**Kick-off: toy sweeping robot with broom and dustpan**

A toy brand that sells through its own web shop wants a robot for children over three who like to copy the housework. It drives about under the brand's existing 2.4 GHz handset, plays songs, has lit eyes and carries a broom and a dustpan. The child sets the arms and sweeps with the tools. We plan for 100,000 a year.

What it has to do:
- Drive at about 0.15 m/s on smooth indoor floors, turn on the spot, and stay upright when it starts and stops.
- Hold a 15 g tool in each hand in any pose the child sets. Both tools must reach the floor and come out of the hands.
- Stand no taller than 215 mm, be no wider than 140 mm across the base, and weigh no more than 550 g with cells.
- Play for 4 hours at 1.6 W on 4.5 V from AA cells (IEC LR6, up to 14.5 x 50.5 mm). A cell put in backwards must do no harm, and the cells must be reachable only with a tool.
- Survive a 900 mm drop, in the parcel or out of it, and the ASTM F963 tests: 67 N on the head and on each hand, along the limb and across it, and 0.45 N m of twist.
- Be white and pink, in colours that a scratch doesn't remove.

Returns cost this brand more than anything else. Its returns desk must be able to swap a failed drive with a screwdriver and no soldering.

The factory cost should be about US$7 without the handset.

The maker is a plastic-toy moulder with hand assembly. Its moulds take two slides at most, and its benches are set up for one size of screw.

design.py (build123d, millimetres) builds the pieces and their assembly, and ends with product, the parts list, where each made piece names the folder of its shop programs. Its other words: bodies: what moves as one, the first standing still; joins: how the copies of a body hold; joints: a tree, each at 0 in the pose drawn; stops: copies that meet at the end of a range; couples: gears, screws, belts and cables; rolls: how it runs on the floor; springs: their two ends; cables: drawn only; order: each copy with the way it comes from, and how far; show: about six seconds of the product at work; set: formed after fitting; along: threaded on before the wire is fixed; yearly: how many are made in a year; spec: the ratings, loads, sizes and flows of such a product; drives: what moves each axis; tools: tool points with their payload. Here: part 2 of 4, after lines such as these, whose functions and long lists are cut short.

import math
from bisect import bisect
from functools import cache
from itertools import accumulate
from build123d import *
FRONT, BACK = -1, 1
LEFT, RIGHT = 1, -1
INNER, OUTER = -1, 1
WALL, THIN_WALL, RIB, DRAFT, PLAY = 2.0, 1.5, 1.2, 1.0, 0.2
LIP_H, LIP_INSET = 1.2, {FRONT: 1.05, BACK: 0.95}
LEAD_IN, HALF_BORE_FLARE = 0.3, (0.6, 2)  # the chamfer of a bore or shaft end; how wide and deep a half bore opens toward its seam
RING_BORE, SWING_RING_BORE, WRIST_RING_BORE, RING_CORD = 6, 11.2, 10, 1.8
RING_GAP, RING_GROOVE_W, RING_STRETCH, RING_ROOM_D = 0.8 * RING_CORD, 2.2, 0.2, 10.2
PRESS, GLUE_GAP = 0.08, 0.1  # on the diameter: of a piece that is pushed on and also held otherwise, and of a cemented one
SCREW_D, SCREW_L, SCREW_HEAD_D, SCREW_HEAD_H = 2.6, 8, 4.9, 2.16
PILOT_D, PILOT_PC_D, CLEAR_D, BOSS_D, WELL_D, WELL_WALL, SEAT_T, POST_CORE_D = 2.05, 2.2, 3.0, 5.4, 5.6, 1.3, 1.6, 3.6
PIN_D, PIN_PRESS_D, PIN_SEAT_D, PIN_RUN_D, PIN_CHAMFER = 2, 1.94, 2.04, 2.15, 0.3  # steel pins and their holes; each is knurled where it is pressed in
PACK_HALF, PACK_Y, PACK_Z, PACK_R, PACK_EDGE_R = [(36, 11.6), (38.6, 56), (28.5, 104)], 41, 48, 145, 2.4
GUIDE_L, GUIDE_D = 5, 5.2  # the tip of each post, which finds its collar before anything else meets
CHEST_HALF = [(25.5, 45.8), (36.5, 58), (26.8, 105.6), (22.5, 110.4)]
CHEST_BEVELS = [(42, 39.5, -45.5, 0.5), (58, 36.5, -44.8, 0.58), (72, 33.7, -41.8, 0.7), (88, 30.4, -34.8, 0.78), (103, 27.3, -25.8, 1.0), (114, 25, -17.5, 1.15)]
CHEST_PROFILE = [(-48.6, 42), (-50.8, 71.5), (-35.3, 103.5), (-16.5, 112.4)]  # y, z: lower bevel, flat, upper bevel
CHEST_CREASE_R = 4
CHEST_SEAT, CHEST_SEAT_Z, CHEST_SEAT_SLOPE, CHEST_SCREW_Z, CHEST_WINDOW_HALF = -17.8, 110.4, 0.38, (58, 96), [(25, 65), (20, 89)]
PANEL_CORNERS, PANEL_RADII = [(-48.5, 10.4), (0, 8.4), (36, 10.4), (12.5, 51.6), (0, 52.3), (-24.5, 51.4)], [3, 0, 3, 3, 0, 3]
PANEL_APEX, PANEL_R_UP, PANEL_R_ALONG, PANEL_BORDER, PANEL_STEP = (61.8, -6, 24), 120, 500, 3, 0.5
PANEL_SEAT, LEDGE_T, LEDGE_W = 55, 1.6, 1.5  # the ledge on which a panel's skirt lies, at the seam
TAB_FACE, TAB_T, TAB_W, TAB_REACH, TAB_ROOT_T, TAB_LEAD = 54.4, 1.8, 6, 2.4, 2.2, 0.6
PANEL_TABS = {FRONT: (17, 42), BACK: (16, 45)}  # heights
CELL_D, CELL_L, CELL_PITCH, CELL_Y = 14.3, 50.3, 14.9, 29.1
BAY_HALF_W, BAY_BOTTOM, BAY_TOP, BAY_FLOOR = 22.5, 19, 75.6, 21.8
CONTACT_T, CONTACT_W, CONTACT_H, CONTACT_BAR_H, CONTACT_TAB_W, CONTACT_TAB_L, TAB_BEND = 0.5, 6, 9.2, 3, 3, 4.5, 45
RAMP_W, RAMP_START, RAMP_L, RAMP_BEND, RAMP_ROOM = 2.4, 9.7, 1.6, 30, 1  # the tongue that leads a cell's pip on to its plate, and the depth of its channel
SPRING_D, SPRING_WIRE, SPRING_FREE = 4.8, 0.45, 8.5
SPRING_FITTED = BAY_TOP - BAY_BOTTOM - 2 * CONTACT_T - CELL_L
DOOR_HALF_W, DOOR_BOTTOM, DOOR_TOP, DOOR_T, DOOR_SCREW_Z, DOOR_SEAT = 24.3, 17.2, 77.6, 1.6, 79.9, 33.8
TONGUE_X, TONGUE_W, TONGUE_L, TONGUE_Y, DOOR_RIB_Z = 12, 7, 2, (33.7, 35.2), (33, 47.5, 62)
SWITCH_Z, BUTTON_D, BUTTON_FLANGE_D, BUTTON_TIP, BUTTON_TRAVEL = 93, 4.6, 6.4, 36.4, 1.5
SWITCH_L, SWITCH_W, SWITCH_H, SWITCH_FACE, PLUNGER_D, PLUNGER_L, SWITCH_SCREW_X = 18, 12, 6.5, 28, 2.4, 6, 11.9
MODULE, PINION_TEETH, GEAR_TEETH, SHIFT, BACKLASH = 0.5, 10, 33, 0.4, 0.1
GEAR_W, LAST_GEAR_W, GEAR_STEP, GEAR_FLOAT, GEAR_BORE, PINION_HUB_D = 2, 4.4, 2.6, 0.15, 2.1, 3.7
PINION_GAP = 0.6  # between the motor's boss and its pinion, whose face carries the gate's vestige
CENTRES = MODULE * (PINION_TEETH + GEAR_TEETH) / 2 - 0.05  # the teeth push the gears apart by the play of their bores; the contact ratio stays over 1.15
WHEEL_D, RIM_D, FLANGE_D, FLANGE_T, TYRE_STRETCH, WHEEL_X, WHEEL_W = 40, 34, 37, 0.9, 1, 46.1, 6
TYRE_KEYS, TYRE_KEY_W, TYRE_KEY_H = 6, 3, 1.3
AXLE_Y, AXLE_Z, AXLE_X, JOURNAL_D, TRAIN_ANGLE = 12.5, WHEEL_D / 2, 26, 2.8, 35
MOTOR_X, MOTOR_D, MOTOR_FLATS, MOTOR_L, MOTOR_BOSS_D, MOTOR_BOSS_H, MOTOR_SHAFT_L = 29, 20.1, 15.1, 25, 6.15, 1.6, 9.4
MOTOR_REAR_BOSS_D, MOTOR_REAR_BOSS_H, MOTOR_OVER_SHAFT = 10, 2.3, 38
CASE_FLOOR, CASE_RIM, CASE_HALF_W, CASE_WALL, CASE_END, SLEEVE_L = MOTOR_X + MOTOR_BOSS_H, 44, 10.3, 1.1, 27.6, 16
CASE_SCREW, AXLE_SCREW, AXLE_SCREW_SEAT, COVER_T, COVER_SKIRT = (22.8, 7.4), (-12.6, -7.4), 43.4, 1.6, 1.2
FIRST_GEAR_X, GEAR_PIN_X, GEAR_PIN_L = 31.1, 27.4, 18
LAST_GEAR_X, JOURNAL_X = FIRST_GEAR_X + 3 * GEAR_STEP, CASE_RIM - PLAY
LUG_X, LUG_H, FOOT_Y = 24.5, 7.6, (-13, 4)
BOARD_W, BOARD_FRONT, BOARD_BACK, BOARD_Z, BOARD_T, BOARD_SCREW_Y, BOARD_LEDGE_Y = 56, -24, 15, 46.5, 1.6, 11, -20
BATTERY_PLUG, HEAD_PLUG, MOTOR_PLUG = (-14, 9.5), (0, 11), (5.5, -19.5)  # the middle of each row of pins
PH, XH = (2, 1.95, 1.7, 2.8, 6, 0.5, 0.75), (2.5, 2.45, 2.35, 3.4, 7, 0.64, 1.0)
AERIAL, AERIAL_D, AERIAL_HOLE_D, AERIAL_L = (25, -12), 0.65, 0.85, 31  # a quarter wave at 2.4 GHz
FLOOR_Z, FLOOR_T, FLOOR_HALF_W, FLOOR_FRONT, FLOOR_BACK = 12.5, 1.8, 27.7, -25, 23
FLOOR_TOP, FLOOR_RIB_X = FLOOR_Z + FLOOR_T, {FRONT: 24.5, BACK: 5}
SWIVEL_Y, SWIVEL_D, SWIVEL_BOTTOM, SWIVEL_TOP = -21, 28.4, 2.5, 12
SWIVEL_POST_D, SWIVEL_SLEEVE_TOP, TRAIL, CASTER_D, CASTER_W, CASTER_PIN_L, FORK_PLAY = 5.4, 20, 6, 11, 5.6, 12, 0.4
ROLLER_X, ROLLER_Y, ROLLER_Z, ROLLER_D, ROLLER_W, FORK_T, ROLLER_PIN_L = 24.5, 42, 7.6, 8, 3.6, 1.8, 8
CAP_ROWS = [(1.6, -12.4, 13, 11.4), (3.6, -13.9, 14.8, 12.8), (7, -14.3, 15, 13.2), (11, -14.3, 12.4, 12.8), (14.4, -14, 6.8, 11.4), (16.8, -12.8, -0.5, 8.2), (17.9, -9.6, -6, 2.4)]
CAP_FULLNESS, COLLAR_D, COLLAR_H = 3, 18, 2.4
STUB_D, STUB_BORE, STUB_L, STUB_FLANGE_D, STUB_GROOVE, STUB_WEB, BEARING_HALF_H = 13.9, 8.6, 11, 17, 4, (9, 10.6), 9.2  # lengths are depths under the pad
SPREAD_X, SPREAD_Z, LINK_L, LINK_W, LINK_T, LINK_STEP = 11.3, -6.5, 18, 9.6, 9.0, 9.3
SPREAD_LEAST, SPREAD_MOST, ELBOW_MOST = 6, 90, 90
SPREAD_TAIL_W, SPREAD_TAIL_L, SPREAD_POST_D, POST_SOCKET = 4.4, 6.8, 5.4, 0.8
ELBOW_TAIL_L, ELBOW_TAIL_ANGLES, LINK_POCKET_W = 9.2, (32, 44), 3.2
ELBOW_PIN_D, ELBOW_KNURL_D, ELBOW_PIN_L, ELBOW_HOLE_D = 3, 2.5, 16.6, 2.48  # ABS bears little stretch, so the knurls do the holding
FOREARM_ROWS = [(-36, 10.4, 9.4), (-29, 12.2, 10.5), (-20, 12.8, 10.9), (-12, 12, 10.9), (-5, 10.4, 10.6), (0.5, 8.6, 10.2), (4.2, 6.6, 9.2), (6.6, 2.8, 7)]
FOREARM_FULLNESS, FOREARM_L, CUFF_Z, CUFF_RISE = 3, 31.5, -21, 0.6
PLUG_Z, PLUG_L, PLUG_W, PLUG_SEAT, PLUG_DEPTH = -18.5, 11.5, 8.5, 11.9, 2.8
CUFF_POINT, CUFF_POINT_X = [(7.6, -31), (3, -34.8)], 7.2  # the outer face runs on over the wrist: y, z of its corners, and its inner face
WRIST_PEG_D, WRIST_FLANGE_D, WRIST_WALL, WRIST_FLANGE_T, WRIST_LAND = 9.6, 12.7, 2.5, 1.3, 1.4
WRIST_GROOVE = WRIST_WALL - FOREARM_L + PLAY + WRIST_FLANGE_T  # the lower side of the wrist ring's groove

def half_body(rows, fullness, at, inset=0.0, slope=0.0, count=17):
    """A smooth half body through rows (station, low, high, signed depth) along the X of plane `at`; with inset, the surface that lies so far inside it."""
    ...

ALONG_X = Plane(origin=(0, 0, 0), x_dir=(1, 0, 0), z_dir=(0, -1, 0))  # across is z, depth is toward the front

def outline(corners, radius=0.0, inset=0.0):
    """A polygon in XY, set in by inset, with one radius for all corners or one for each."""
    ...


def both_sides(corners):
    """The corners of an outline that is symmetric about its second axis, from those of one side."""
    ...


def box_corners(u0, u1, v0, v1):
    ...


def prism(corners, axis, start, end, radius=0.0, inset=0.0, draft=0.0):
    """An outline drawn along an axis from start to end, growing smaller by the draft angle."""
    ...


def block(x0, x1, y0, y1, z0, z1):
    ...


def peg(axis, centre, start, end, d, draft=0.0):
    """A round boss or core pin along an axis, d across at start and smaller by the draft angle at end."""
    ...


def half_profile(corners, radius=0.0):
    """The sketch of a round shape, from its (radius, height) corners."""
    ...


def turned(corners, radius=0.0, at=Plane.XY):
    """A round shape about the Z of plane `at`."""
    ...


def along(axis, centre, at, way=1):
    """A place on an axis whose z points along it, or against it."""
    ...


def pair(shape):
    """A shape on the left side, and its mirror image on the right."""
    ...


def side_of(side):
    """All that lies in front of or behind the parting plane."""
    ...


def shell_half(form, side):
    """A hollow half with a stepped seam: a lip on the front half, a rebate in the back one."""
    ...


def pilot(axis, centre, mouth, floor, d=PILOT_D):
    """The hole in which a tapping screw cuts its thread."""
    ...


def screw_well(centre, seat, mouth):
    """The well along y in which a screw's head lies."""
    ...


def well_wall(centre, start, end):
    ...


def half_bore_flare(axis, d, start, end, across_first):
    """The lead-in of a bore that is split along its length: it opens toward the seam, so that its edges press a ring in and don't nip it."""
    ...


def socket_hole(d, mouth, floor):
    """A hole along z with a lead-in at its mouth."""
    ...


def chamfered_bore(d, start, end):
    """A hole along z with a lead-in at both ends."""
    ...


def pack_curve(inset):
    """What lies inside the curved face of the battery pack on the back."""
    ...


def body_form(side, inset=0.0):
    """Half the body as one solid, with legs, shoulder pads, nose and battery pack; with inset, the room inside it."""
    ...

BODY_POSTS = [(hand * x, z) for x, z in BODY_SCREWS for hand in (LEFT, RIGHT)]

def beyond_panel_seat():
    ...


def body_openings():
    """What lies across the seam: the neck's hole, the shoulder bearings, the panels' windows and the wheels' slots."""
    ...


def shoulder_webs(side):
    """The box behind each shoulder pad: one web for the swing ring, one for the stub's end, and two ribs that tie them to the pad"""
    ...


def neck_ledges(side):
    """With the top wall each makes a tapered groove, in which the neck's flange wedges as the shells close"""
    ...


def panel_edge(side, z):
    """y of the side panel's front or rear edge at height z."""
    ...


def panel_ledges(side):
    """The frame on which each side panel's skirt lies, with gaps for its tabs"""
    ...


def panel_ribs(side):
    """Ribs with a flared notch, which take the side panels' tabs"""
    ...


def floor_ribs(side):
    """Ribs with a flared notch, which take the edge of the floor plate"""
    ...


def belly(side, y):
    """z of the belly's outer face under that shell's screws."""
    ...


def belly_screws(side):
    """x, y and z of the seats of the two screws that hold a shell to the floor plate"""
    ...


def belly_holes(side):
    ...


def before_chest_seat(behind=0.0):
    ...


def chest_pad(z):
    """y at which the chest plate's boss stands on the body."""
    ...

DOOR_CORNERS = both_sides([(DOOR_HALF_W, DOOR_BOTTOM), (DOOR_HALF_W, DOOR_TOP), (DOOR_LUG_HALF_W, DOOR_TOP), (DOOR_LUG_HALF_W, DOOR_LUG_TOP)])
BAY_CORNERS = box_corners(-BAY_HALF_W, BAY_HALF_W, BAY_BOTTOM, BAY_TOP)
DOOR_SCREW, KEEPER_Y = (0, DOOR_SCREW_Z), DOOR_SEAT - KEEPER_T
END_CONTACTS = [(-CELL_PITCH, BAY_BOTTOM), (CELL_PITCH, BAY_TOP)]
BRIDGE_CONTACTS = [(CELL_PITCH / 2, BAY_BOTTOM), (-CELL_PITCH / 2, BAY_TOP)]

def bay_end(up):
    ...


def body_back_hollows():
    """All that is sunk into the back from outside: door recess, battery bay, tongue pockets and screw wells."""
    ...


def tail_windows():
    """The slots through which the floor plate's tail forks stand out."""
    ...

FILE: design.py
@cache
def make_body_back():
    inside = body_form(BACK, LIP_INSET[BACK])
    with BuildPart() as body:
        add(shell_half(body_form, BACK))
        # Battery box, door ledge and its screw boss
        add(prism(DOOR_CORNERS, "y", 30, 45, 2, -PLAY - RIB).cut(pack_curve(DOOR_T + THIN_WALL)) & inside)
        add(prism(BAY_CORNERS, "y", BAY_FLOOR - THIN_WALL, 45, 1, -THIN_WALL, -0.6) & inside)
        add(peg("y", DOOR_SCREW, KEEPER_Y - THIN_WALL, 45, WELL_D + 4 * WELL_WALL, -DRAFT) & inside)
        add(peg("y", DOOR_SCREW, DOOR_SEAT - SCREW_L - 1, KEEPER_Y, BOSS_D, -DRAFT))
        add([prism(box_corners(x - RAMP_W, x + RAMP_W, bay_end(up), bay_end(up) + up * (RAMP_ROOM + RIB)), "y", BAY_FLOOR, 45, draft=-0.6) & inside
             for x, up in ((0, -1), (-CELL_PITCH, 1), (CELL_PITCH, 1))])
        # Ribs, seat and bosses of the switch; screw wells with their collars; bearing webs, ledges and ribs
        half, foot = SWITCH_W / 2 + PLAY, SWITCH_FACE - SWITCH_H
        add([prism(box_corners(-half, half, SWITCH_Z + way * half, SWITCH_Z + way * (half + thick)), "y", foot, 45, draft=-0.6) & inside for way, thick in ((-1, 1.8), (1, 2.8))])
        add(peg("y", (0, SWITCH_Z), SWITCH_FACE, 45, BUTTON_FLANGE_D + 4.5 * PLAY + 2 * RIB, -0.6) & inside)
        add([peg("y", (hand * SWITCH_SCREW_X, SWITCH_Z), foot, 45, BOSS_D, -0.6) & inside for hand in (LEFT, RIGHT)])
        add([part for at in BODY_POSTS for part in (well_wall(at, -GUIDE_L, 50).cut(side_of(BACK)), well_wall(at, -GUIDE_L, 50) & inside)])
        add([peg("y", at, 0, -GUIDE_L - 1, GUIDE_D + PLAY, -1.5) for at in BODY_POSTS], mode=Mode.SUBTRACT)
        add([rib & inside for rib in shoulder_webs(BACK) + neck_ledges(BACK) + panel_ledges(BACK) + floor_ribs(BACK)])
        add([rib & inside for rib in panel_ribs(BACK)])
        for hollow in body_back_hollows():
            add(hollow, mode=Mode.SUBTRACT)
        add(body_openings() + tail_windows() + belly_holes(BACK), mode=Mode.SUBTRACT)
        add([peg("y", (0, SWITCH_Z), SWITCH_FACE, SWITCH_FACE + 4.2, BUTTON_FLANGE_D + 4.5 * PLAY, DRAFT), peg("y", (0, SWITCH_Z), SWITCH_FACE, 45, BUTTON_D + 2 * PLAY)], mode=Mode.SUBTRACT)
        add([pilot("y", (hand * SWITCH_SCREW_X, SWITCH_Z), foot, foot + SCREW_L + 1) for hand in (LEFT, RIGHT)], mode=Mode.SUBTRACT)
        add([peg("y", at, -1, SEAT_T + 1, CLEAR_D) for at in BODY_POSTS], mode=Mode.SUBTRACT)
        add(pilot("y", DOOR_SCREW, DOOR_SEAT + 1, DOOR_SEAT - SCREW_L - 2), mode=Mode.SUBTRACT)
        # Room for the door's tongues behind the wall, and slots for the contacts' tabs
        add(pair(block(TONGUE_X - TONGUE_W / 2 - PLAY, TONGUE_X + TONGUE_W / 2 + PLAY, TONGUE_Y[0] - 1, TONGUE_Y[1] + PLAY, DOOR_BOTTOM - TONGUE_L - 0.4, DOOR_BOTTOM)), mode=Mode.SUBTRACT)
        tabs = END_CONTACTS + [(x + hand * CELL_PITCH / 2, z) for x, z in BRIDGE_CONTACTS for hand in (LEFT, RIGHT)]
        for x, z in tabs:
            half, inward = (CONTACT_TAB_W + PLAY) / 2, 1 if z == BAY_BOTTOM else -1
            add(block(x - half, x + half, BAY_FLOOR - THIN_WALL - 1, BAY_FLOOR + 0.5, z, z + inward * (CONTACT_T + PLAY / 2)), mode=Mode.SUBTRACT)
    return body.part


@cache
def chest_form(inset):
    """The chest plate as a solid: a raised flat with bevels all round; with inset, the room behind it."""
    roofs = []
    for z, x, y, slope in CHEST_BEVELS:
        y += inset * math.hypot(1, slope, 0.5)
        roofs.append(Wire.make_polygon([(0, y - x * slope, z), (x + 4, y + 4 * slope, z), (x + 4, 0, z), (-x - 4, 0, z), (-x - 4, y + 4 * slope, z)]))
    profile = prism([*CHEST_PROFILE, (5, CHEST_PROFILE[-1][1]), (5, 30), (CHEST_PROFILE[0][0] + 0.9, 30)], "x", -50, 50, [0, 8, 5, 0, 0, 0, 0], inset)
    edge = prism(both_sides(CHEST_HALF), "y", -10, -60, 2, inset + 0.05, 0.6)
    bevels = Solid.make_loft(roofs)
    plate = (bevels & profile).solids()[0]
    creases = [e for e in new_edges(bevels, profile, combined=plate) if e.geom_type == GeomType.BSPLINE and e.center().Y < -15]
    return plate.fillet(CHEST_CREASE_R - inset, creases) & edge & before_chest_seat(bool(inset))


@cache
def make_chest_plate():
    with BuildPart() as chest:
        add(chest_form(0))
        add(chest_form(THIN_WALL), mode=Mode.SUBTRACT)
        # Screw bosses
        add([peg("y", (0, z), chest_pad(z), -60, BOSS_D, -DRAFT) & chest_form(THIN_WALL / 2) for z in CHEST_SCREW_Z])
        add([pilot("y", (0, z), chest_pad(z), chest_pad(z) - depth) for z, depth in zip(CHEST_SCREW_Z, (8.4, 11.6))], mode=Mode.SUBTRACT)
    return chest.part


def panel_dome(inset):
    """What lies inside the side panel's face, which is curved both ways."""
    x, y, z = PANEL_APEX
    axis = Axis((x - PANEL_R_ALONG, y, 0), (0, 0, 1))
    arc = [Vector(x - PANEL_R_UP + (PANEL_R_UP - inset) * math.cos(a), y, z + (PANEL_R_UP - inset) * math.sin(a)) for a in (-0.3, 0, 0.3)]
    section = Wire([Edge.make_three_point_arc(*arc), *Wire.make_polygon([arc[2], (40, y, arc[2].Z), (40, y, arc[0].Z), arc[0]], close=False).edges()])
    return Solid.revolve(Face(section).rotate(axis, -8), 16, axis)


def panel_tab(side, z, start, end):
    """The corners (y, z) of a tab, from one reach beyond the panel's edge to another; a reach of TAB_REACH is its square tip."""
    return [(panel_edge(side, z if reach == TAB_REACH else at) + side * reach, at) for reach, at in ((start, z - TAB_W / 2), (end, z - TAB_W / 2), (end, z + TAB_W / 2), (start, z + TAB_W / 2))]


@cache
def make_side_panel_left():
    with BuildPart() as panel:
        add(prism(PANEL_CORNERS, "x", PANEL_SEAT, 64, PANEL_RADII, 0, DRAFT) & panel_dome(0))
        add(prism(PANEL_CORNERS, "x", PANEL_SEAT, 64, [r and r + 1 for r in PANEL_RADII], PANEL_BORDER - 1, 4) & panel_dome(-PANEL_STEP))
        add(prism(PANEL_CORNERS, "x", PANEL_SEAT, 64, PANEL_RADII, THIN_WALL, DRAFT) & panel_dome(RIB), mode=Mode.SUBTRACT)
        add(beyond_panel_seat(), mode=Mode.INTERSECT)
        # Tabs with bevelled tips, each on a root that runs up to the face; they only keep the panel from coming out
        for side, heights in PANEL_TABS.items():
            for z in heights:
                tab = prism(panel_tab(side, z, -TAB_ROOT_T, TAB_REACH), "x", TAB_FACE - TAB_T, TAB_FACE)
                add(tab.chamfer(TAB_LEAD / 2, None, tab.faces().filter_by(Axis.Y).edges().filter_by(Axis.Z)))
                add(prism(panel_tab(side, z, -TAB_ROOT_T, -PLAY), "x", TAB_FACE, 64, draft=-0.6) & panel_dome(RIB / 2))
                add(prism(panel_tab(side, z, -RIB, 0.02), "x", TAB_FACE, PANEL_SEAT + 1))
    return panel.part


def mirrored(part, about=Plane.YZ):
    with BuildPart() as other:
        add(part)
        mirror(about=about, mode=Mode.REPLACE)
    return other.part


@cache
def make_side_panel_right():
    return mirrored(make_side_panel_left())


@cache
def make_battery_door():
    with BuildPart() as door:
        add((prism(DOOR_CORNERS, "y", 30, 45, 2) & pack_curve(0)).cut(pack_curve(DOOR_T)))
        add(peg("y", DOOR_SCREW, DOOR_SEAT, 45, WELL_D + 2 * WELL_WALL, -DRAFT) & pack_curve(DOOR_T / 2))
        add([screw_well(DOOR_SCREW, DOOR_SEAT + SEAT_T, 45), peg("y", DOOR_SCREW, DOOR_SEAT - 1, 45, CLEAR_D)], mode=Mode.SUBTRACT)
        # Ribs that keep the cells in their bay
        add([prism(box_corners(-BAY_HALF_W + 2, BAY_HALF_W - 2, z - 0.5, z + 0.5), "y", CELL_Y + CELL_D / 2 + PLAY, 45, draft=-DRAFT) & pack_curve(DOOR_T / 2) for z in DOOR_RIB_Z])
        # Two tongues that hook behind the wall
        y0, y1 = TONGUE_Y
        hook = [(y0, DOOR_BOTTOM - TONGUE_L), (y1, DOOR_BOTTOM - TONGUE_L), (y1, DOOR_BOTTOM), (y1 + 2, DOOR_BOTTOM), (y1 + 2, DOOR_BOTTOM + THIN_WALL), (y0, DOOR_BOTTOM + THIN_WALL - 0.1)]
        add(pair(prism(hook, "x", TONGUE_X - TONGUE_W / 2, TONGUE_X + TONGUE_W / 2)))
    return door.part


@cache
def make_button():
    """The red cap of the switch, with its flange on z = 0."""
    r, top = BUTTON_D / 2, BUTTON_TIP - SWITCH_FACE - BUTTON_TRAVEL - 1.3
    with BuildPart() as button:
        revolve(half_profile([(0, top), (r - 0.1, top), (r, RIB), (BUTTON_FLANGE_D / 2, RIB), (BUTTON_FLANGE_D / 2, 0), ((PLUNGER_D - PRESS) / 2, 0), ((PLUNGER_D - PRESS) / 2, PLUNGER_L - BUTTON_TRAVEL - 1.3),
                    (0, PLUNGER_L - BUTTON_TRAVEL - 1.3)], [0, 1, 0, 0, 0, 0, 0, 0]), Axis.Z)
    return button.part


RAMP_IN_BEND = math.radians(RAMP_BEND) * 1.38 * CONTACT_T  # the length of strip in the ramp's bend


def contact_outline(plates):
    """A contact in the flat: a plate for each cell, standing on y = 0 with a tab below and a ramp above, and a bar between two plates."""
    bar, tip = CONTACT_H - CONTACT_BAR_H, RAMP_START + RAMP_IN_BEND + RAMP_L
    lower, upper = [], []
    for x in plates:
        half = [(CONTACT_TAB_W / 2, -CONTACT_TAB_L, 1), (CONTACT_TAB_W / 2, 0, 0), (CONTACT_W / 2, 0, 0.5)]
        lower += [(x - CONTACT_W / 2, bar, 0)] * (x != plates[0]) + [(x - u, v, r) for u, v, r in half[::-1]] + [(x + u, v, r) for u, v, r in half] + [(x + CONTACT_W / 2, bar, 0)] * (x != plates[-1])
        upper += [(x - RAMP_W / 2, CONTACT_H, 0), (x - RAMP_W / 2, tip, 0.5), (x + RAMP_W / 2, tip, 0.5), (x + RAMP_W / 2, CONTACT_H, 0)]
    corners = [*lower, (plates[-1] + CONTACT_W / 2, CONTACT_H, 1), *upper[::-1], (plates[0] - CONTACT_W / 2, CONTACT_H, 1)]
    return [(x, y) for x, y, _ in corners], [r for *_, r in corners]


END_CONTACT = contact_outline([0])
BRIDGE_CONTACT = contact_outline([-CELL_PITCH / 2, CELL_PITCH / 2])
TAB_ROOT = THIN_WALL + PLAY / 2  # the straight part of a tab, which lies in the bay's floor


def bent(flat, y, way, angle, toward, in_bend):
    """A strip with all that lies beyond y, along way, bent toward +z or -z on a radius of its thickness."""
    fold = Axis((0, y, CONTACT_T / 2 + toward * 1.5 * CONTACT_T), (way * toward, 0, 0))
    with BuildPart() as plate:
        add(flat & block(-20, 20, y, y - way * 30, -5, 5))
        revolve(plate.faces().filter_by(Axis.Y).filter_by_position(Axis.Y, y - 0.01, y + 0.01), fold, angle)
        add([tip.translate((0, -way * in_bend, 0)).rotate(fold, angle) for tip in (flat & block(-20, 20, y + way * in_bend, way * 30, -5, 5)).solids()])
    return plate.part


def contact_blank(corners, radii):
    """A contact as it leaves the press, with its ramps formed and its tabs straight."""
    with BuildPart() as plate:
        with BuildSketch():
            add(Face(outline(corners, radii)))
        extrude(amount=CONTACT_T, dir=(0, 0, 1))
    return bent(plate.part, RAMP_START, 1, RAMP_BEND, -1, RAMP_IN_BEND)


def contact(corners, radii):
    """A contact as fitted, with its tabs bent over behind the bay's floor."""
    return bent(contact_blank(corners, radii), -TAB_ROOT, -1, TAB_BEND, 1, 1.5 * CONTACT_T * math.radians(TAB_BEND))


@cache
def make_end_contact():
    """Plus or minus plate with its solder tab"""
    return contact(*END_CONTACT)


@cache
def make_bridge_contact():
    """Joins two cells"""
    return contact(*BRIDGE_CONTACT)


@cache
def make_cell_spring():
    """Coil spring at a cell's minus end, as fitted, where it presses with 4 N."""
    with BuildPart() as spring:
        with BuildSketch():
            Circle(SPRING_D / 2)
            Circle(SPRING_D / 2 - SPRING_WIRE, mode=Mode.SUBTRACT)
        extrude(amount=SPRING_FITTED)
    return spring.part


# ---------------------------------------------------------------- drive
def train_plane(hand=LEFT):
    """A gear train's frame: z is the axle, pointing outward, and x runs through the gear pin to the motor."""
    angle = math.radians(TRAIN_ANGLE)
    return Plane((0, AXLE_Y, AXLE_Z), x_dir=(0, -math.cos(angle), math.sin(angle)), z_dir=(hand, 0, 0))


def teeth(count, shift, addendum, first):
    """The outline of an involute gear of 20 degrees, with its first tooth at that angle."""
    pressure, pitch = math.radians(20), MODULE * count / 2
    base, tip, root = pitch * math.cos(pressure), pitch + MODULE * (addendum + shift), pitch - MODULE * (1.25 - shift)
    thickness = MODULE * (math.pi / 2 + 2 * shift * math.tan(pressure)) - BACKLASH / 2

    def flank(r, middle, way):
        roll = math.acos(min(base / r, 1))
        angle = middle + way * (thickness / (2 * pitch) + math.tan(pressure) - pressure - math.tan(roll) + roll)
        return Vector(r * math.cos(angle), r * math.sin(angle))

    edges, step = [], 2 * math.pi / count
    for k in range(count):
        middle = math.radians(first) + k * step
        for way, radii in ((-1, (base, (2 * base + tip) / 3, tip)), (1, (tip, (2 * base + tip) / 3, base))):
            edges += [Edge.make_line(flank(root, middle, way), flank(base, middle, way)), Edge.make_three_point_arc(*(flank(r, middle, way) for r in radii))]
        edges += [Edge.make_line(flank(tip, middle, -1), flank(tip, middle, 1)), Edge.make_line(flank(root, middle, 1), flank(root, middle + step, -1))]
    return Face(Wire(edges))


def pinion_teeth():
    return teeth(PINION_TEETH, SHIFT, 0.9, 0)


def gear_teeth():
    return teeth(GEAR_TEETH, -SHIFT, 1, 180)


PINION_X = CASE_FLOOR + PINION_GAP


@cache
def make_motor_pinion():
    """It is pressed on until its hub is flush with the shaft's end, with an anvil under the shaft's other end."""
    length = MOTOR_X + MOTOR_SHAFT_L - PINION_X
    with BuildPart() as pinion:
        extrude(pinion_teeth(), amount=GEAR_STEP, dir=(0, 0, 1))
        add(peg("z", (0, 0), GEAR_STEP, length, PINION_HUB_D, 0.6))
        add(socket_hole(PIN_PRESS_D, 0, length), mode=Mode.SUBTRACT)
    return pinion.part


def double_gear(length):
    with BuildPart() as gear:
        extrude(gear_teeth(), amount=GEAR_W, dir=(0, 0, 1))
        extrude(pinion_teeth(), amount=length, dir=(0, 0, 1))
        add(chamfered_bore(GEAR_BORE, 0, length), mode=Mode.SUBTRACT)
    return gear.part


@cache
def make_double_gear():
    return double_gear(2 * GEAR_STEP - GEAR_FLOAT)


@cache
def make_third_gear():
    """Its pinion is a little wider than the axle gear."""
    return double_gear(CASE_RIM - GEAR_FLOAT - FIRST_GEAR_X - 2 * GEAR_STEP)


@cache
def make_axle_gear():
    """Its teeth bear 0.33 N m, over three times the motor's stall. Only its hub touches the cover."""
    hub, web = JOURNAL_X - LAST_GEAR_X, LAST_GEAR_W - 2.4
    with BuildPart() as gear:
        extrude(gear_teeth(), amount=LAST_GEAR_W, dir=(0, 0, 1))
        add(turned([(0, LAST_GEAR_W), (0, web), (5.8, web), (6, LAST_GEAR_W)]), mode=Mode.SUBTRACT)
        add(peg("z", (0, 0), web, hub, BOSS_D, DRAFT))
        add(chamfered_bore(PIN_PRESS_D, 0, hub), mode=Mode.SUBTRACT)
    return gear.part


def pin_profile(start, end, *collar):
    """The (radius, height) corners of a pointed steel pin along z."""
    r = PIN_D / 2
    return [(0, start), (r - PIN_CHAMFER, start), (r, start + PIN_CHAMFER), *collar, (r, end - PIN_CHAMFER), (r - PIN_CHAMFER, end), (0, end)]


def steel_pin(profile):
    with BuildPart() as pin:
        revolve(half_profile(profile), Axis.Z)
    return pin.part


JOURNAL, AXLE_L = (JOURNAL_X - AXLE_X, WHEEL_X - AXLE_X), WHEEL_X + WHEEL_W - AXLE_X - PLAY / 2
AXLE = pin_profile(0, AXLE_L, (PIN_D / 2, JOURNAL[0]), (JOURNAL_D / 2, JOURNAL[0]), (JOURNAL_D / 2, JOURNAL[1]), (PIN_D / 2, JOURNAL[1]))
SWIVEL_PIN, ROLLER_PIN = pin_profile(0, CASTER_PIN_L), pin_profile(0, ROLLER_PIN_L)


@cache
def make_axle():
    """The last gear is pressed on from one end and the wheel from the other, each on its own knurl and up to the journal. It turns at 70 rpm under 3 N, in greased bores."""
    return steel_pin(AXLE)


@cache
def make_swivel_pin():
    """Knurled on the end that goes in last."""
    return steel_pin(SWIVEL_PIN)


@cache
def make_roller_pin():
    """Knurled on the end that goes in last."""
    return steel_pin(ROLLER_PIN)


CASE_CORNERS = box_corners(-CASE_HALF_W, CASE_END, -CASE_HALF_W, CASE_HALF_W)
CASE_RADII = [CASE_HALF_W - 0.4, 4, 4, CASE_HALF_W - 0.4]
CASE_SCREWS = [(CASE_SCREW[0], way * CASE_SCREW[1]) for way in (-1, 1)]
AXLE_BOSS_TOP = AXLE_SCREW_SEAT - THIN_WALL


def toward_axle_screw(start, end, width, draft=0.0):
    """A bar from the axle to the screw beside it."""
    bar = prism(box_corners(0, math.hypot(*AXLE_SCREW), -width / 2, width / 2), "z", start, end, draft=draft)
    return bar.rotate(Axis.Z, math.degrees(math.atan2(AXLE_SCREW[1], AXLE_SCREW[0])))


def motor_room(start, end, grown, draft):
    """The 130 motor's section, grown by so much, along the train's z."""
    flats = box_corners(2 * CENTRES - MOTOR_FLATS / 2, 2 * CENTRES + MOTOR_FLATS / 2, -20, 20)
    return peg("z", (2 * CENTRES, 0), start, end, MOTOR_D + 2 * grown, draft) & prism(flats, "z", start, end, inset=-grown, draft=draft)


def case_pilots():
    """The upright screw holes of the left gear case: two in its feet, and one under the board."""
    return [pilot("z", (LUG_X, y), FLOOR_TOP - 1, FLOOR_TOP + LUG_H - 0.6) for y in FOOT_Y], pilot("z", (LUG_X, BOARD_SCREW_Y), BOARD_Z + 1, BOARD_Z - LUG_H + 0.6)


@cache
def make_gear_case_left():
    train = train_plane()
    with BuildPart() as case:
        add(prism([(BOARD_LEDGE_Y - 3, 30), (FOOT_Y[0] - 4, FLOOR_TOP), (BOARD_SCREW_Y + 3, FLOOR_TOP), (BOARD_SCREW_Y + 3, BOARD_Z), (BOARD_LEDGE_Y - 3, BOARD_Z)], "x", MOTOR_X, CASE_FLOOR))
        # Gear room with the cover's screw bosses, one of them beside the axle, and the stop for the gear that runs on the axle
        add(train * prism(CASE_CORNERS, "z", MOTOR_X, CASE_RIM, CASE_RADII, 0, 0.6))
        add([train * peg("z", AXLE_SCREW, AXLE_BOSS_TOP, MOTOR_X, BOSS_D, -0.6), train * toward_axle_screw(MOTOR_X, AXLE_BOSS_TOP, WALL + 0.4, 0.6)])
        add(train * prism(CASE_CORNERS, "z", CASE_FLOOR, CASE_RIM + 1, CASE_RADII, CASE_WALL + 0.2, -0.6), mode=Mode.SUBTRACT)
        add([train * peg("z", at, CASE_RIM, CASE_FLOOR, BOSS_D - 0.2, -0.6) for at in CASE_SCREWS])
        add(train * prism(box_corners(-3.2, -1.6, -2, 2), "z", CASE_FLOOR, FIRST_GEAR_X + GEAR_STEP - GEAR_FLOAT, draft=DRAFT))
        add(train * peg("z", (CENTRES, 0), CASE_FLOOR, FIRST_GEAR_X - GEAR_FLOAT, 4.6))
        # Motor sleeve, and the bosses of axle and gear pin
        add(train * motor_room(MOTOR_X, MOTOR_X - SLEEVE_L, CASE_WALL + 0.3, 0.6))
        add([train * peg("z", (s, 0), MOTOR_X, x - RIB, 4.6, DRAFT) for s, x in ((0, AXLE_X - 2 * PLAY), (CENTRES, GEAR_PIN_X))])
        add(train * motor_room(MOTOR_X, MOTOR_X - SLEEVE_L - 1, 0.05, -0.6), mode=Mode.SUBTRACT)
        # Feet, and the lug and ledge under the board
        for y, z in (*((y, FLOOR_TOP) for y in FOOT_Y), (BOARD_SCREW_Y, BOARD_Z - LUG_H)):
            add(prism(box_corners(y - BOSS_D / 2, y + BOSS_D / 2, z, z + LUG_H), "x", MOTOR_X, LUG_X - BOSS_D / 2, draft=0.6))
        add(prism(box_corners(BOARD_LEDGE_Y - 2, BOARD_LEDGE_Y + 2, BOARD_Z - WALL, BOARD_Z), "x", MOTOR_X, BOARD_W / 2 - 2))
        feet, lug = case_pilots()
        add([*feet, lug, *(train * pilot("z", at, CASE_RIM, CASE_FLOOR + 1) for at in CASE_SCREWS), train * pilot("z", AXLE_SCREW, AXLE_BOSS_TOP, CASE_FLOOR + 1)], mode=Mode.SUBTRACT)
        for s, d, floor, mouth in ((0, GEAR_BORE, AXLE_X - 2 * PLAY, CASE_FLOOR), (CENTRES, PIN_PRESS_D, GEAR_PIN_X, FIRST_GEAR_X - GEAR_FLOAT), (2 * CENTRES, MOTOR_BOSS_D + 0.1, CASE_FLOOR, MOTOR_X)):
            add(train.location * Pos(s, 0) * socket_hole(d, mouth, floor), mode=Mode.SUBTRACT)
    return case.part


@cache
def make_gear_case_right():
    return mirrored(make_gear_case_left())


COVER_REACH = CASE_WALL - 0.05  # how far the cover's skirt stands out from the case
COVER_BOSS = WHEEL_X - CASE_RIM - PLAY


def cover_bores():
    """The axle's outer bearing and the seat of the gear pin."""
    return [socket_hole(JOURNAL_D + GEAR_BORE - PIN_D, 0, COVER_BOSS), Pos(CENTRES, 0) * socket_hole(PIN_SEAT_D, 0, COVER_T)]


def cover_well():
    return peg("z", AXLE_SCREW, AXLE_SCREW_SEAT - CASE_RIM, 4, WELL_D, -DRAFT)


@cache
def make_gear_cover_left():
    """In the train's frame, with its inner face on z = 0. A skirt round the case locates it; the screw beside the axle is sunk, as the wheel runs over it."""
    cup_d = WELL_D + 2 * RIB
    with BuildPart() as cover:
        add(prism(CASE_CORNERS, "z", -COVER_SKIRT, COVER_T, CASE_RADII, -COVER_REACH))
        add(prism(CASE_CORNERS, "z", 0, -COVER_SKIRT, CASE_RADII, CASE_WALL - COVER_REACH, -8), mode=Mode.SUBTRACT)
        add([toward_axle_screw(0, COVER_T, cup_d), peg("z", AXLE_SCREW, 0, COVER_T, cup_d), peg("z", AXLE_SCREW, 0, AXLE_BOSS_TOP - CASE_RIM, cup_d, DRAFT)])
        add(peg("z", (0, 0), 0, COVER_BOSS, BOSS_D + 0.6))
        add([*cover_bores(), cover_well(), *(peg("z", at, -3, 4, CLEAR_D) for at in (*CASE_SCREWS, AXLE_SCREW))], mode=Mode.SUBTRACT)
    return cover.part


@cache
def make_gear_cover_right():
    return mirrored(make_gear_cover_left(), Plane.XZ)


def tyre_groove(reach):
    """The (radius, height) corners of the groove between the wheel's flanges, out to that radius."""
    low, high = FLANGE_T, WHEEL_W - FLANGE_T
    return [(reach, low - 0.1), (FLANGE_D / 2, low - 0.1), (RIM_D / 2, low), (RIM_D / 2, high), (FLANGE_D / 2, high + 0.1), (reach, high + 0.1)]


@cache
def make_wheel():
    """The tyre lies between two flanges, and its keys in the rim's notches."""
    flange, inside, hub = FLANGE_D / 2, RIM_D / 2 - TYRE_KEY_H, 2.7
    with BuildPart() as wheel:
        revolve(half_profile([(0, 0), (flange, 0), (flange, WHEEL_W), (inside, WHEEL_W), (inside - 0.1, THIN_WALL), (hub + 0.1, THIN_WALL), (hub, WHEEL_W), (0, WHEEL_W)]), Axis.Z)
        add([turned(tyre_groove(flange + 1)), chamfered_bore(PIN_PRESS_D, 0, WHEEL_W)], mode=Mode.SUBTRACT)
        notch = prism(box_corners(inside - 0.6, flange + 1, -(TYRE_KEY_W + PLAY) / 2, (TYRE_KEY_W + PLAY) / 2), "z", FLANGE_T + 0.05, WHEEL_W + 1, draft=-DRAFT)
        spoke = prism(box_corners(hub - 0.6, inside + 0.4, -RIB / 2, RIB / 2), "z", THIN_WALL, THIN_WALL + 2.8)
        with PolarLocations(0, TYRE_KEYS):
            add(notch, mode=Mode.SUBTRACT)
        with PolarLocations(0, TYRE_KEYS, 180 / TYRE_KEYS):
            add(spoke)
    return wheel.part


@cache
def make_tyre():
    """As moulded: it is stretched over the wheel's flange."""
    bore, width = (RIM_D - TYRE_STRETCH) / 2, WHEEL_W - 2 * FLANGE_T
    with BuildPart() as tyre:
        revolve(half_profile(box_corners(bore, WHEEL_D / 2, 0, width), [0, 0, 0.6, 0]), Axis.Z)
        key = prism(box_corners(bore - TYRE_KEY_H + PLAY, bore + 1, -TYRE_KEY_W / 2, TYRE_KEY_W / 2), "z", 0, width, 0.5, draft=DRAFT)
        with PolarLocations(0, TYRE_KEYS):
            add(key)
        with PolarLocations(WHEEL_D / 2 + 0.2, 24, 7.5):
            Cylinder(0.7, 4 * WHEEL_W, mode=Mode.SUBTRACT)
    return tyre.part


def swivel_bore():
    return peg("z", (0, SWIVEL_Y), SWIVEL_TOP, SWIVEL_SLEEVE_TOP, SWIVEL_POST_D + 0.3, 0.6)


def foot_pilots():
    return [pilot("z", (x, y), z + SEAT_T - PLAY, FLOOR_TOP + WALL) for side in (FRONT, BACK) for x, y, z in belly_screws(side)]


def roller_pin_holes():
    return pair(peg("x", (ROLLER_Y, ROLLER_Z), ROLLER_X - 5, 60, PIN_PRESS_D))


@cache
def make_floor_plate():
    fork = ROLLER_W / 2 + FORK_PLAY + FORK_T
    tail = PACK_Y - 5
    with BuildPart() as plate:
        corners = [(FLOOR_RIB_X[FRONT] - 1.1, FLOOR_FRONT - 2), (FLOOR_RIB_X[FRONT] - 1.1, FLOOR_FRONT), (FLOOR_HALF_W, FLOOR_FRONT), (FLOOR_HALF_W, FLOOR_BACK + 1), (ROLLER_X + fork, FLOOR_BACK + 2),
                   (ROLLER_X + fork, tail), (ROLLER_X - fork, tail), (ROLLER_X - fork, FLOOR_BACK)]
        add(prism(both_sides(corners), "z", FLOOR_Z, FLOOR_TOP))
        # Forks of the tail rollers; each inner cheek runs on under the plate as a rib
        for x, root in ((ROLLER_X - fork, FOOT_Y[1] + 4), (ROLLER_X + fork - FORK_T, FLOOR_BACK + 3)):
            cheek = [(root, FLOOR_Z), (ROLLER_Y - 3, ROLLER_Z - 3), (ROLLER_Y + 3, ROLLER_Z - 3), (ROLLER_Y + 3.4, FLOOR_TOP), (root, FLOOR_TOP)]
            add(pair((prism(cheek, "x", x, x + FORK_T, [0, 3, 2.8, 0, 0]) & prism(box_corners(x, x + FORK_T, 0, 60), "z", FLOOR_TOP, 0, draft=0.6)).solids()[0]))
        # Greased swivel bearing with its thrust ring
        add(peg("z", (0, SWIVEL_Y), FLOOR_TOP, SWIVEL_SLEEVE_TOP, SWIVEL_POST_D + 3.6, DRAFT))
        add(peg("z", (0, SWIVEL_Y), FLOOR_Z, SWIVEL_TOP, SWIVEL_POST_D + 3.6))
        # Two posts keep the motors in their sleeves; the shafts' rear ends turn between them
        motor, half = train_plane().from_local_coords((2 * CENTRES, 0)), MOTOR_X - MOTOR_L - MOTOR_REAR_BOSS_H
        for way in (-1, 1):
            stop = prism(box_corners(-half, half, motor.Y + way * 2.2, motor.Y + way * 4), "z", FLOOR_TOP, motor.Z + 3, draft=0.6)
            add(stop.chamfer(0.8, None, stop.faces().sort_by(Axis.Z)[-1].edges().filter_by(Axis.Y)))
        add(prism(box_corners(-0.7, 0.7, motor.Y - 3, motor.Y + 3), "z", FLOOR_TOP, motor.Z - 3, draft=0.6))
        add(prism(box_corners(-10, 10, motor.Y - RIB / 2, motor.Y + RIB / 2), "z", FLOOR_TOP, FLOOR_TOP + 5, draft=0.6))
        add(swivel_bore(), mode=Mode.SUBTRACT)
        # Feet that stand on the belly of each shell and take its screws
        for side in (FRONT, BACK):
            for x, y, _ in belly_screws(side):
                sole = belly(side, abs(y) + BOSS_D / 2) + WALL
                add([peg("z", (x, y), FLOOR_Z, sole, BOSS_D + PLAY, DRAFT), peg("z", (x, y), FLOOR_TOP, FLOOR_TOP + WALL, BOSS_D)])
        add([peg("z", (hand * LUG_X, y), FLOOR_Z, FLOOR_TOP, CLEAR_D) for hand in (LEFT, RIGHT) for y in FOOT_Y] + foot_pilots() + roller_pin_holes(), mode=Mode.SUBTRACT)
    return plate.part


SWIVEL_POST_TOP = SWIVEL_SLEEVE_TOP + PLAY


def caster_pin_holes():
    return pair(peg("x", (TRAIL, CASTER_D / 2), CASTER_W / 2 - 0.5, 40, PIN_PRESS_D))


def caster_pin_ways():
    """Notches in the carrier's skirt through which the pin goes in."""
    return pair(prism(box_corners(SWIVEL_D / 2 - 4.5, 40, TRAIL - 1.8, TRAIL + 1.8), "z", SWIVEL_BOTTOM, CASTER_D / 2 + 1.8, draft=3))


@cache
def make_swivel_carrier():
    """A round cup, open below, with the trailing wheel's cheeks inside, a window over the wheel and a post on top."""
    r, roof = SWIVEL_D / 2, SWIVEL_TOP - THIN_WALL
    with BuildPart() as carrier:
        revolve(half_profile([(0, roof), (r - THIN_WALL - 0.15, roof), (r - THIN_WALL, SWIVEL_BOTTOM), (r, SWIVEL_BOTTOM), (r - 0.15, SWIVEL_TOP), (0, SWIVEL_TOP)], [0, 0, 0, 0, 1, 0]), Axis.Z)
        add(peg("z", (0, 0), SWIVEL_TOP, SWIVEL_POST_TOP, SWIVEL_POST_D, 0.6))
        cheek = prism(box_corners(CASTER_W / 2 + FORK_PLAY, CASTER_W / 2 + FORK_PLAY + WALL + 0.4, -r, r), "z", roof, SWIVEL_BOTTOM, draft=0.6)
        add(pair((cheek & peg("z", (0, 0), roof, 0, SWIVEL_D - 1.6, 0.6)).solids()[0]))
        add(prism(box_corners(-CASTER_W / 2 - LEAD_IN, CASTER_W / 2 + LEAD_IN, TRAIL - 3, TRAIL + 3), "z", roof - 1, SWIVEL_TOP), mode=Mode.SUBTRACT)
        add([pilot("z", (0, 0), SWIVEL_POST_TOP, roof - 1), *caster_pin_holes(), *caster_pin_ways()], mode=Mode.SUBTRACT)
    return carrier.part

def small_wheel(d, width):
    """A crowned wheel about z, dished on both faces."""
    r, h, bore = d / 2, width / 2, PIN_RUN_D / 2
    half = [(bore, h), (bore + 1, h), (bore + 1.1, 1), (r - 1.3, 1), (r - 1.2, h), (r - 0.1, h)]
    with BuildPart() as wheel:
        revolve(half_profile([*half, (r, 0), *((u, -v) for u, v in half[::-1])], [0, 0, 0, 0, 0, 0.6, 0, 0.6, 0, 0, 0, 0, 0]), Axis.Z)
    return wheel.part


@cache
def make_swivel_wheel():
    return small_wheel(CASTER_D, CASTER_W)


@cache
def make_tail_roller():
    return small_wheel(ROLLER_D, ROLLER_W)


@cache
def make_main_board():
    """The bare board; its origin lies under the middle of the robot."""
    with BuildPart() as board:
        with BuildSketch():
            with Locations((0, (BOARD_FRONT + BOARD_BACK) / 2)):
                RectangleRounded(BOARD_W, BOARD_BACK - BOARD_FRONT, 2)
            with Locations((LUG_X, BOARD_SCREW_Y), (-LUG_X, BOARD_SCREW_Y)):
                Circle(CLEAR_D / 2, mode=Mode.SUBTRACT)
            with Locations(AERIAL):
                Circle(AERIAL_HOLE_D / 2, mode=Mode.SUBTRACT)
            for series, ways, (x, y) in ((XH, 2, BATTERY_PLUG), (PH, 5, HEAD_PLUG), (PH, 2, MOTOR_PLUG), (PH, 2, (-MOTOR_PLUG[0], MOTOR_PLUG[1]))):
                with Locations((x, y)), GridLocations(series[0], 0, ways, 1):
                    Circle(series[-1] / 2, mode=Mode.SUBTRACT)
        extrude(amount=BOARD_T)
    return board.part


# ---------------------------------------------------------------- arms
SWING_AXIS = Plane((0, 0, 0), x_dir=(0, 0, 1), z_dir=(1, 0, 0))
SPREAD_PIN = (SPREAD_X, SPREAD_Z)
CHEEK_Y, CHEEK_X = LINK_T / 2, LINK_W / 2
CAP_SLOT_Y = CHEEK_Y + PLAY / 2


@cache
def cap_form(side, inset=0.0):
    """Half the left shoulder cap; the body's wall lies between its collar and flange, and the swing ring in the groove behind. With inset, the room inside it."""
    with BuildPart() as cap:
        dome = half_body([(x, z0, z1, -side * depth) for x, z0, z1, depth in CAP_ROWS], CAP_FULLNESS, ALONG_X, inset, count=13)
        add(dome & prism(box_corners(COLLAR_H, 40, -30, 30), "y", 0, side * 20, inset=inset, draft=DRAFT))
        r, groove, flange, far = STUB_D / 2, (SWING_RING_BORE + RING_STRETCH) / 2, -WALL - PLAY, -STUB_GROOVE - RING_GROOVE_W
        if inset:
            bore = STUB_BORE / 2 + THIN_WALL - inset
            profile = [(0, COLLAR_H + 3), (bore, COLLAR_H + 3), (bore, inset - STUB_L + 0.15), (0, inset - STUB_L)]
        else:
            profile = [(0, COLLAR_H + 1), (COLLAR_D / 2, COLLAR_H + 1), (COLLAR_D / 2, 0.15), (r, 0), (r, flange + 0.05), (STUB_FLANGE_D / 2, flange - 0.05), (STUB_FLANGE_D / 2, 0.45 - STUB_GROOVE),
                       (r, 0.25 - STUB_GROOVE), (groove, -STUB_GROOVE), (groove, far + 0.05), (r - LEAD_IN, far - 0.05), (r, far - LEAD_IN), (r, 0.6 - STUB_L), (r - 0.5, 0.15 - STUB_L), (0, -STUB_L)]
        add(turned(profile, at=SWING_AXIS.rotated((90 * side, 0, 0))) & side_of(side))
    return cap.part


def cap_slot():
    """The corners of the link's slot; its ends stop the link hanging just clear of the body, and spread level."""
    w, least = LINK_W / 2, math.radians(SPREAD_LEAST)
    inner = [(SPREAD_X - w / math.cos(least) + drop * math.tan(least), SPREAD_Z - drop) for drop in (-w, 34)]
    return [*inner, (40, inner[1][1]), (40, inner[0][1])]


def spread_blocks():
    """The corners of the blocks that the link meets: the outer one takes its tail hanging and its shank spread, the inner one the other way round"""
    w, tail, lean = LINK_W / 2 - 0.1, SPREAD_TAIL_W / 2, math.tan(math.radians(SPREAD_LEAST))
    flank = [(tail * math.hypot(1, lean) - rise * lean, rise) for rise in (w, SPREAD_TAIL_L + 0.6)]
    outer = [*flank, (9, SPREAD_TAIL_L + 6), (9, w)]
    inner = [(-9, -tail), (tail * lean - w, -tail), (9 * lean - w, -9), (-9, -9)]
    return [[(SPREAD_X + u, SPREAD_Z + v) for u, v in corners] for corners in (outer, inner)]


POST_END = CHEEK_Y + RING_GAP + POST_SOCKET
CAP_SCREW_SEAT = POST_END + SEAT_T
CAP_PEG = (7, 8)  # x, z of the peg that lines the halves up


def cap_half(side):
    inside = cap_form(side, THIN_WALL / 2)
    with BuildPart() as cap:
        add(cap_form(side))
        add(cap_form(side, THIN_WALL), mode=Mode.SUBTRACT)
        add([prism(corners, "y", 0, side * 15, inset=0.048, draft=-0.6) & inside for corners in spread_blocks()])
        add(prism(cap_slot(), "y", side * CAP_SLOT_Y, 0, draft=-0.6), mode=Mode.SUBTRACT)
        # The cheeks that hold the link and its friction ring, and the boss of the peg on a rib across the cap
        face, d = (-CHEEK_Y, SPREAD_POST_D + 2 * WELL_WALL) if side == FRONT else (CHEEK_Y + RING_GAP, RING_ROOM_D + PLAY)
        add(peg("y", SPREAD_PIN, face, side * 15, d, -0.6) & inside)
        add(peg("y", CAP_PEG, 0, side * 15, 4.2, -0.6) & inside)
        add(prism(box_corners(0, 20, CAP_PEG[1] - RIB / 2, CAP_PEG[1] + RIB / 2), "y", 0, side * 15, draft=-0.6) & inside)
        if side == FRONT:
            for at, root, end, d in ((SPREAD_PIN, -CHEEK_Y, POST_END, SPREAD_POST_D), (CAP_PEG, 0, 2.5, PIN_D)):
                stud = peg("y", at, root, end, d, 0.6)
                add(stud.chamfer(PIN_CHAMFER, None, stud.faces().sort_by(Axis.Y)[-1].edges()))
            add(pilot("y", SPREAD_PIN, POST_END, -9), mode=Mode.SUBTRACT)
        else:
            # The post's end sits in a socket, so that both halves carry it
            add(peg("y", SPREAD_PIN, POST_END, 0, SPREAD_POST_D - 0.1, -0.6), mode=Mode.SUBTRACT)
            # Room for the friction ring in the outer wall, open toward the slot
            add(prism(box_corners(SPREAD_X, SPREAD_X + RING_ROOM_D / 2, SPREAD_Z - 2, SPREAD_Z + 2), "y", CHEEK_Y + RING_GAP, CHEEK_Y, draft=-0.6), mode=Mode.SUBTRACT)
            add([screw_well(SPREAD_PIN, CAP_SCREW_SEAT, 20), peg("y", SPREAD_PIN, 0, 20, CLEAR_D), peg("y", CAP_PEG, 0, 8, PIN_D + 0.1)], mode=Mode.SUBTRACT)
    return cap.part


@cache
def make_shoulder_front_left():
    return cap_half(FRONT)


@cache
def make_shoulder_back_left():
    return cap_half(BACK)


@cache
def make_shoulder_front_right():
    return mirrored(make_shoulder_front_left())


@cache
def make_shoulder_back_right():
    return mirrored(make_shoulder_back_left())


def link_hollows():
    """The upper eye's bore, and the pocket that cores the link out from behind"""
    pocket = box_corners(-LINK_POCKET_W / 2, LINK_POCKET_W / 2, ELBOW_PIN_D + 0.4 - LINK_L, -LINK_W / 2)
    return [peg("y", (0, 0), -LINK_T / 2, LINK_W, SPREAD_POST_D + 0.15), prism(pocket, "y", LINK_W, WALL - LINK_T / 2, 0.8, draft=0.6)]


def elbow_tail():
    """(y, z) about the elbow: where the tail's front flank leaves the shank, the two corners of its tip, and where its back flank, which is tangent to the eye, meets the shank."""
    r, (back, front) = LINK_W / 2, map(math.radians, ELBOW_TAIL_ANGLES)
    half_turn = (math.pi / 2 + back - math.acos(r / ELBOW_TAIL_L)) / 2
    return [(-r, -r / math.tan(front)), *((-ELBOW_TAIL_L * math.sin(a), -ELBOW_TAIL_L * math.cos(a)) for a in (front, back)), (r, -r * math.tan(half_turn))]


@cache
def make_link():
    """Two eyes square to each other: the upper one about y at the origin, on a tongue, and the lower one about x, in a block."""
    w, t, tail = LINK_W / 2, LINK_T / 2, SPREAD_TAIL_W / 2
    shank = [(t, 9), (t, 0.7 - LINK_STEP), (w, -0.3 - LINK_STEP)]
    side_view = [*((-y, z) for y, z in shank), *((y, z - LINK_L) for y, z in elbow_tail()), *shank[::-1]]
    with BuildPart() as link:
        for hand in (LEFT, RIGHT):
            add(prism(side_view, "x", 0, hand * w, [0, 0, 0, 0.5, 0.4, 0.4, w, 0, 0, 0], draft=0.6))
        with BuildSketch(Plane.XZ):
            Circle(w)
            Rectangle(LINK_W, 2 * LINK_L, align=(Align.CENTER, Align.MAX))
            RectangleRounded(2 * tail, 2 * SPREAD_TAIL_L, 0.5)
        extrude(amount=LINK_W, both=True, mode=Mode.INTERSECT)
        add([*link_hollows(), along("x", (0, -LINK_L), 0) * chamfered_bore(ELBOW_PIN_D + 0.15, -w, w)], mode=Mode.SUBTRACT)
    return link.part


SPIGOT_X = CHEEK_X + PLAY  # the face of the forearm's two bosses, on which the elbow's rings sit
ELBOW_PIN_END = [(ELBOW_PIN_D / 2, SPIGOT_X - 0.05), (ELBOW_KNURL_D / 2, SPIGOT_X + LEAD_IN - 0.05), (ELBOW_KNURL_D / 2, ELBOW_PIN_L / 2 - PIN_CHAMFER),
                 (ELBOW_KNURL_D / 2 - PIN_CHAMFER, ELBOW_PIN_L / 2), (0, ELBOW_PIN_L / 2)]
ELBOW_PIN = [*((r, -z) for r, z in ELBOW_PIN_END[::-1]), *ELBOW_PIN_END]


@cache
def make_elbow_pin():
    """Its knurled ends are pressed into the two forearm halves, up to its shoulders; it cannot pass the hole in the outer one"""
    return steel_pin(ELBOW_PIN)


ACROSS_ARM = Plane(origin=(0, 0, 0), x_dir=(0, 0, 1), z_dir=(1, 0, 0))


@cache
def forearm_form(half, inset=0.0):
    """The inner or outer half of the left forearm with its cuff; with inset, the room inside it."""
    rows = [(z, -depth, depth, half * width) for z, depth, width in FOREARM_ROWS]
    end = -FOREARM_L + inset * WRIST_WALL / THIN_WALL
    bounds = prism(box_corners(-20, 20, end, 20), "x", 0, half * 20, draft=DRAFT)
    if half == OUTER and not inset:
        # Under the cuff's point the end face has its draft the other way
        root = prism(box_corners(-CUFF_POINT[0][0], CUFF_POINT[0][0], end, end + 1), "x", 0, CUFF_POINT_X + 1, draft=-0.6)
        bounds = bounds.fuse(root, prism(both_sides(CUFF_POINT), "x", CUFF_POINT_X, 20, [0, 2, 2, 0], draft=DRAFT)).solids()[0]
    with BuildPart() as forearm:
        add(half_body(rows, FOREARM_FULLNESS, ACROSS_ARM, inset, count=13) & bounds)
        if not inset:
            # The cuff's step runs out on the outer face
            rows = [(z, front, back, width - 2 * CUFF_RISE * (half == OUTER)) for z, front, back, width in rows]
            add(half_body(rows, FOREARM_FULLNESS, ACROSS_ARM, -CUFF_RISE, count=13) & prism(box_corners(-20, 20, end, CUFF_Z), "x", 0, half * 20, draft=DRAFT))
            if half == OUTER:
                add(prism(box_corners(-PLUG_W / 2, PLUG_W / 2, PLUG_Z - PLUG_L / 2, PLUG_Z + PLUG_L / 2), "x", PLUG_SEAT, PLUG_SEAT - 2, 2, -0.3, -20))
    return forearm.part


def forearm_slot():
    """The corners of the link's slot; its ends meet the link's shank with the elbow straight and bent."""
    t, bend = LINK_W / 2, math.radians(ELBOW_MOST)
    corner = (t, -t / math.tan(bend / 2))
    return [corner, (t, 40), (-40, 40), (corner[0] - 44 * math.sin(bend), corner[1] + 44 * math.cos(bend))]


def wrist_bearing():
    return peg("z", (0, 0), -FOREARM_L + WRIST_WALL + 1, -80, WRIST_PEG_D + PLAY)


def elbow_blocks():
    """The corners of the blocks that the link meets: the front one takes its tail straight and its shank bent, the rear one the other way round"""
    r, bend, (root, front, *back_flank) = LINK_W / 2 - 0.1, math.radians(ELBOW_MOST), elbow_tail()
    (y0, z0), (y1, z1) = ((y * math.cos(bend) - z * math.sin(bend), y * math.sin(bend) + z * math.cos(bend)) for y, z in back_flank)
    rear = [(y, z0 + (y - y0) * (z1 - z0) / (y1 - y0)) for y in (r, 13)]
    return [[(-r * front[0] / front[1], -r), (-15, -r), (-15, -15 * front[1] / front[0])], [(r, 9), *rear, (13, 9)]]


FOREARM_SCREW, FOREARM_SEAM = (0, PLUG_Z), 2.5  # the screw's boss and well meet this far out from the middle


def forearm_half(half):
    inside = forearm_form(half, THIN_WALL / 2)
    with BuildPart() as forearm:
        add(forearm_form(half))
        add([forearm_form(half, THIN_WALL), wrist_bearing()], mode=Mode.SUBTRACT)
        add([prism(corners, "x", 0, half * 12, radii, draft=-0.6) & inside for corners, radii in zip(elbow_blocks(), ([0.5, 0, 0], 0))])
        add(prism(forearm_slot(), "x", 0, half * SPIGOT_X, draft=0.6), mode=Mode.SUBTRACT)
        # The elbow pin's boss with the seat and spigot of a friction ring, and the web in which the wrist's ring turns
        seat = half * (CHEEK_X + RING_GAP)
        add(peg("x", (0, 0), seat, 0, RING_ROOM_D, -0.6), mode=Mode.SUBTRACT)
        add([peg("x", (0, 0), seat, half * 12, RING_ROOM_D + 0.6, -DRAFT) & inside, peg("x", (0, 0), half * SPIGOT_X, seat, RING_BORE)])
        add(along("x", (0, 0), 0, half) * socket_hole(ELBOW_HOLE_D, SPIGOT_X, ELBOW_PIN_L / 2 + 2 * PLAY), mode=Mode.SUBTRACT)
        if half == OUTER:
            add(peg("x", (0, 0), 0, 12, PIN_D), mode=Mode.SUBTRACT)
        low, high, bore = WRIST_GROOVE, WRIST_GROOVE + RING_GROOVE_W + WRIST_LAND - LEAD_IN, WRIST_RING_BORE + RING_STRETCH + 2 * RING_GAP
        web = prism(box_corners(-15, 15, low, high), "x", 0, half * 12, draft=-0.6)
        add(web.cut(peg("z", (0, 0), low - 1, high + 1, bore), half_bore_flare("z", bore, low - 1, high + 1, False)) & inside)
        # The screw's boss or well
        if half == INNER:
            add([peg("x", FOREARM_SCREW, FOREARM_SEAM, -9.9, BOSS_D, -0.6)])
            add(pilot("x", FOREARM_SCREW, FOREARM_SEAM, -8.6), mode=Mode.SUBTRACT)
        else:
            add(peg("x", FOREARM_SCREW, FOREARM_SEAM, 9.9, WELL_D + 2 * WELL_WALL, -0.6))
            add([plug_well(), peg("x", FOREARM_SCREW, 0, 12, CLEAR_D)], mode=Mode.SUBTRACT)
    return forearm.part


def plug_well():
    return peg("x", FOREARM_SCREW, FOREARM_SEAM + SEAT_T, 20, WELL_D, -0.6)


@cache
def make_forearm_inner_left():
    return forearm_half(INNER)


@cache
def make_forearm_outer_left():
    return forearm_half(OUTER)


@cache
def make_forearm_inner_right():
    return mirrored(make_forearm_inner_left())


@cache
def make_forearm_outer_right():
    return mirrored(make_forearm_outer_left())


@cache
def make_screw_cover():
    with BuildPart() as cover:
        with BuildSketch():
            RectangleRounded(PLUG_L, PLUG_W, 1.5)
        extrude(amount=RIB)
        fillet(cover.faces().sort_by(Axis.Z)[-1].edges(), 0.5)
        r = WELL_D / 2
        revolve(half_profile([(r - 1.1, 0), (r, 0), (r, -PLUG_DEPTH), (r - 0.3, -PLUG_DEPTH - 0.5), (r - 1, -PLUG_DEPTH - 0.5)]), Axis.Z)
    return cover.part
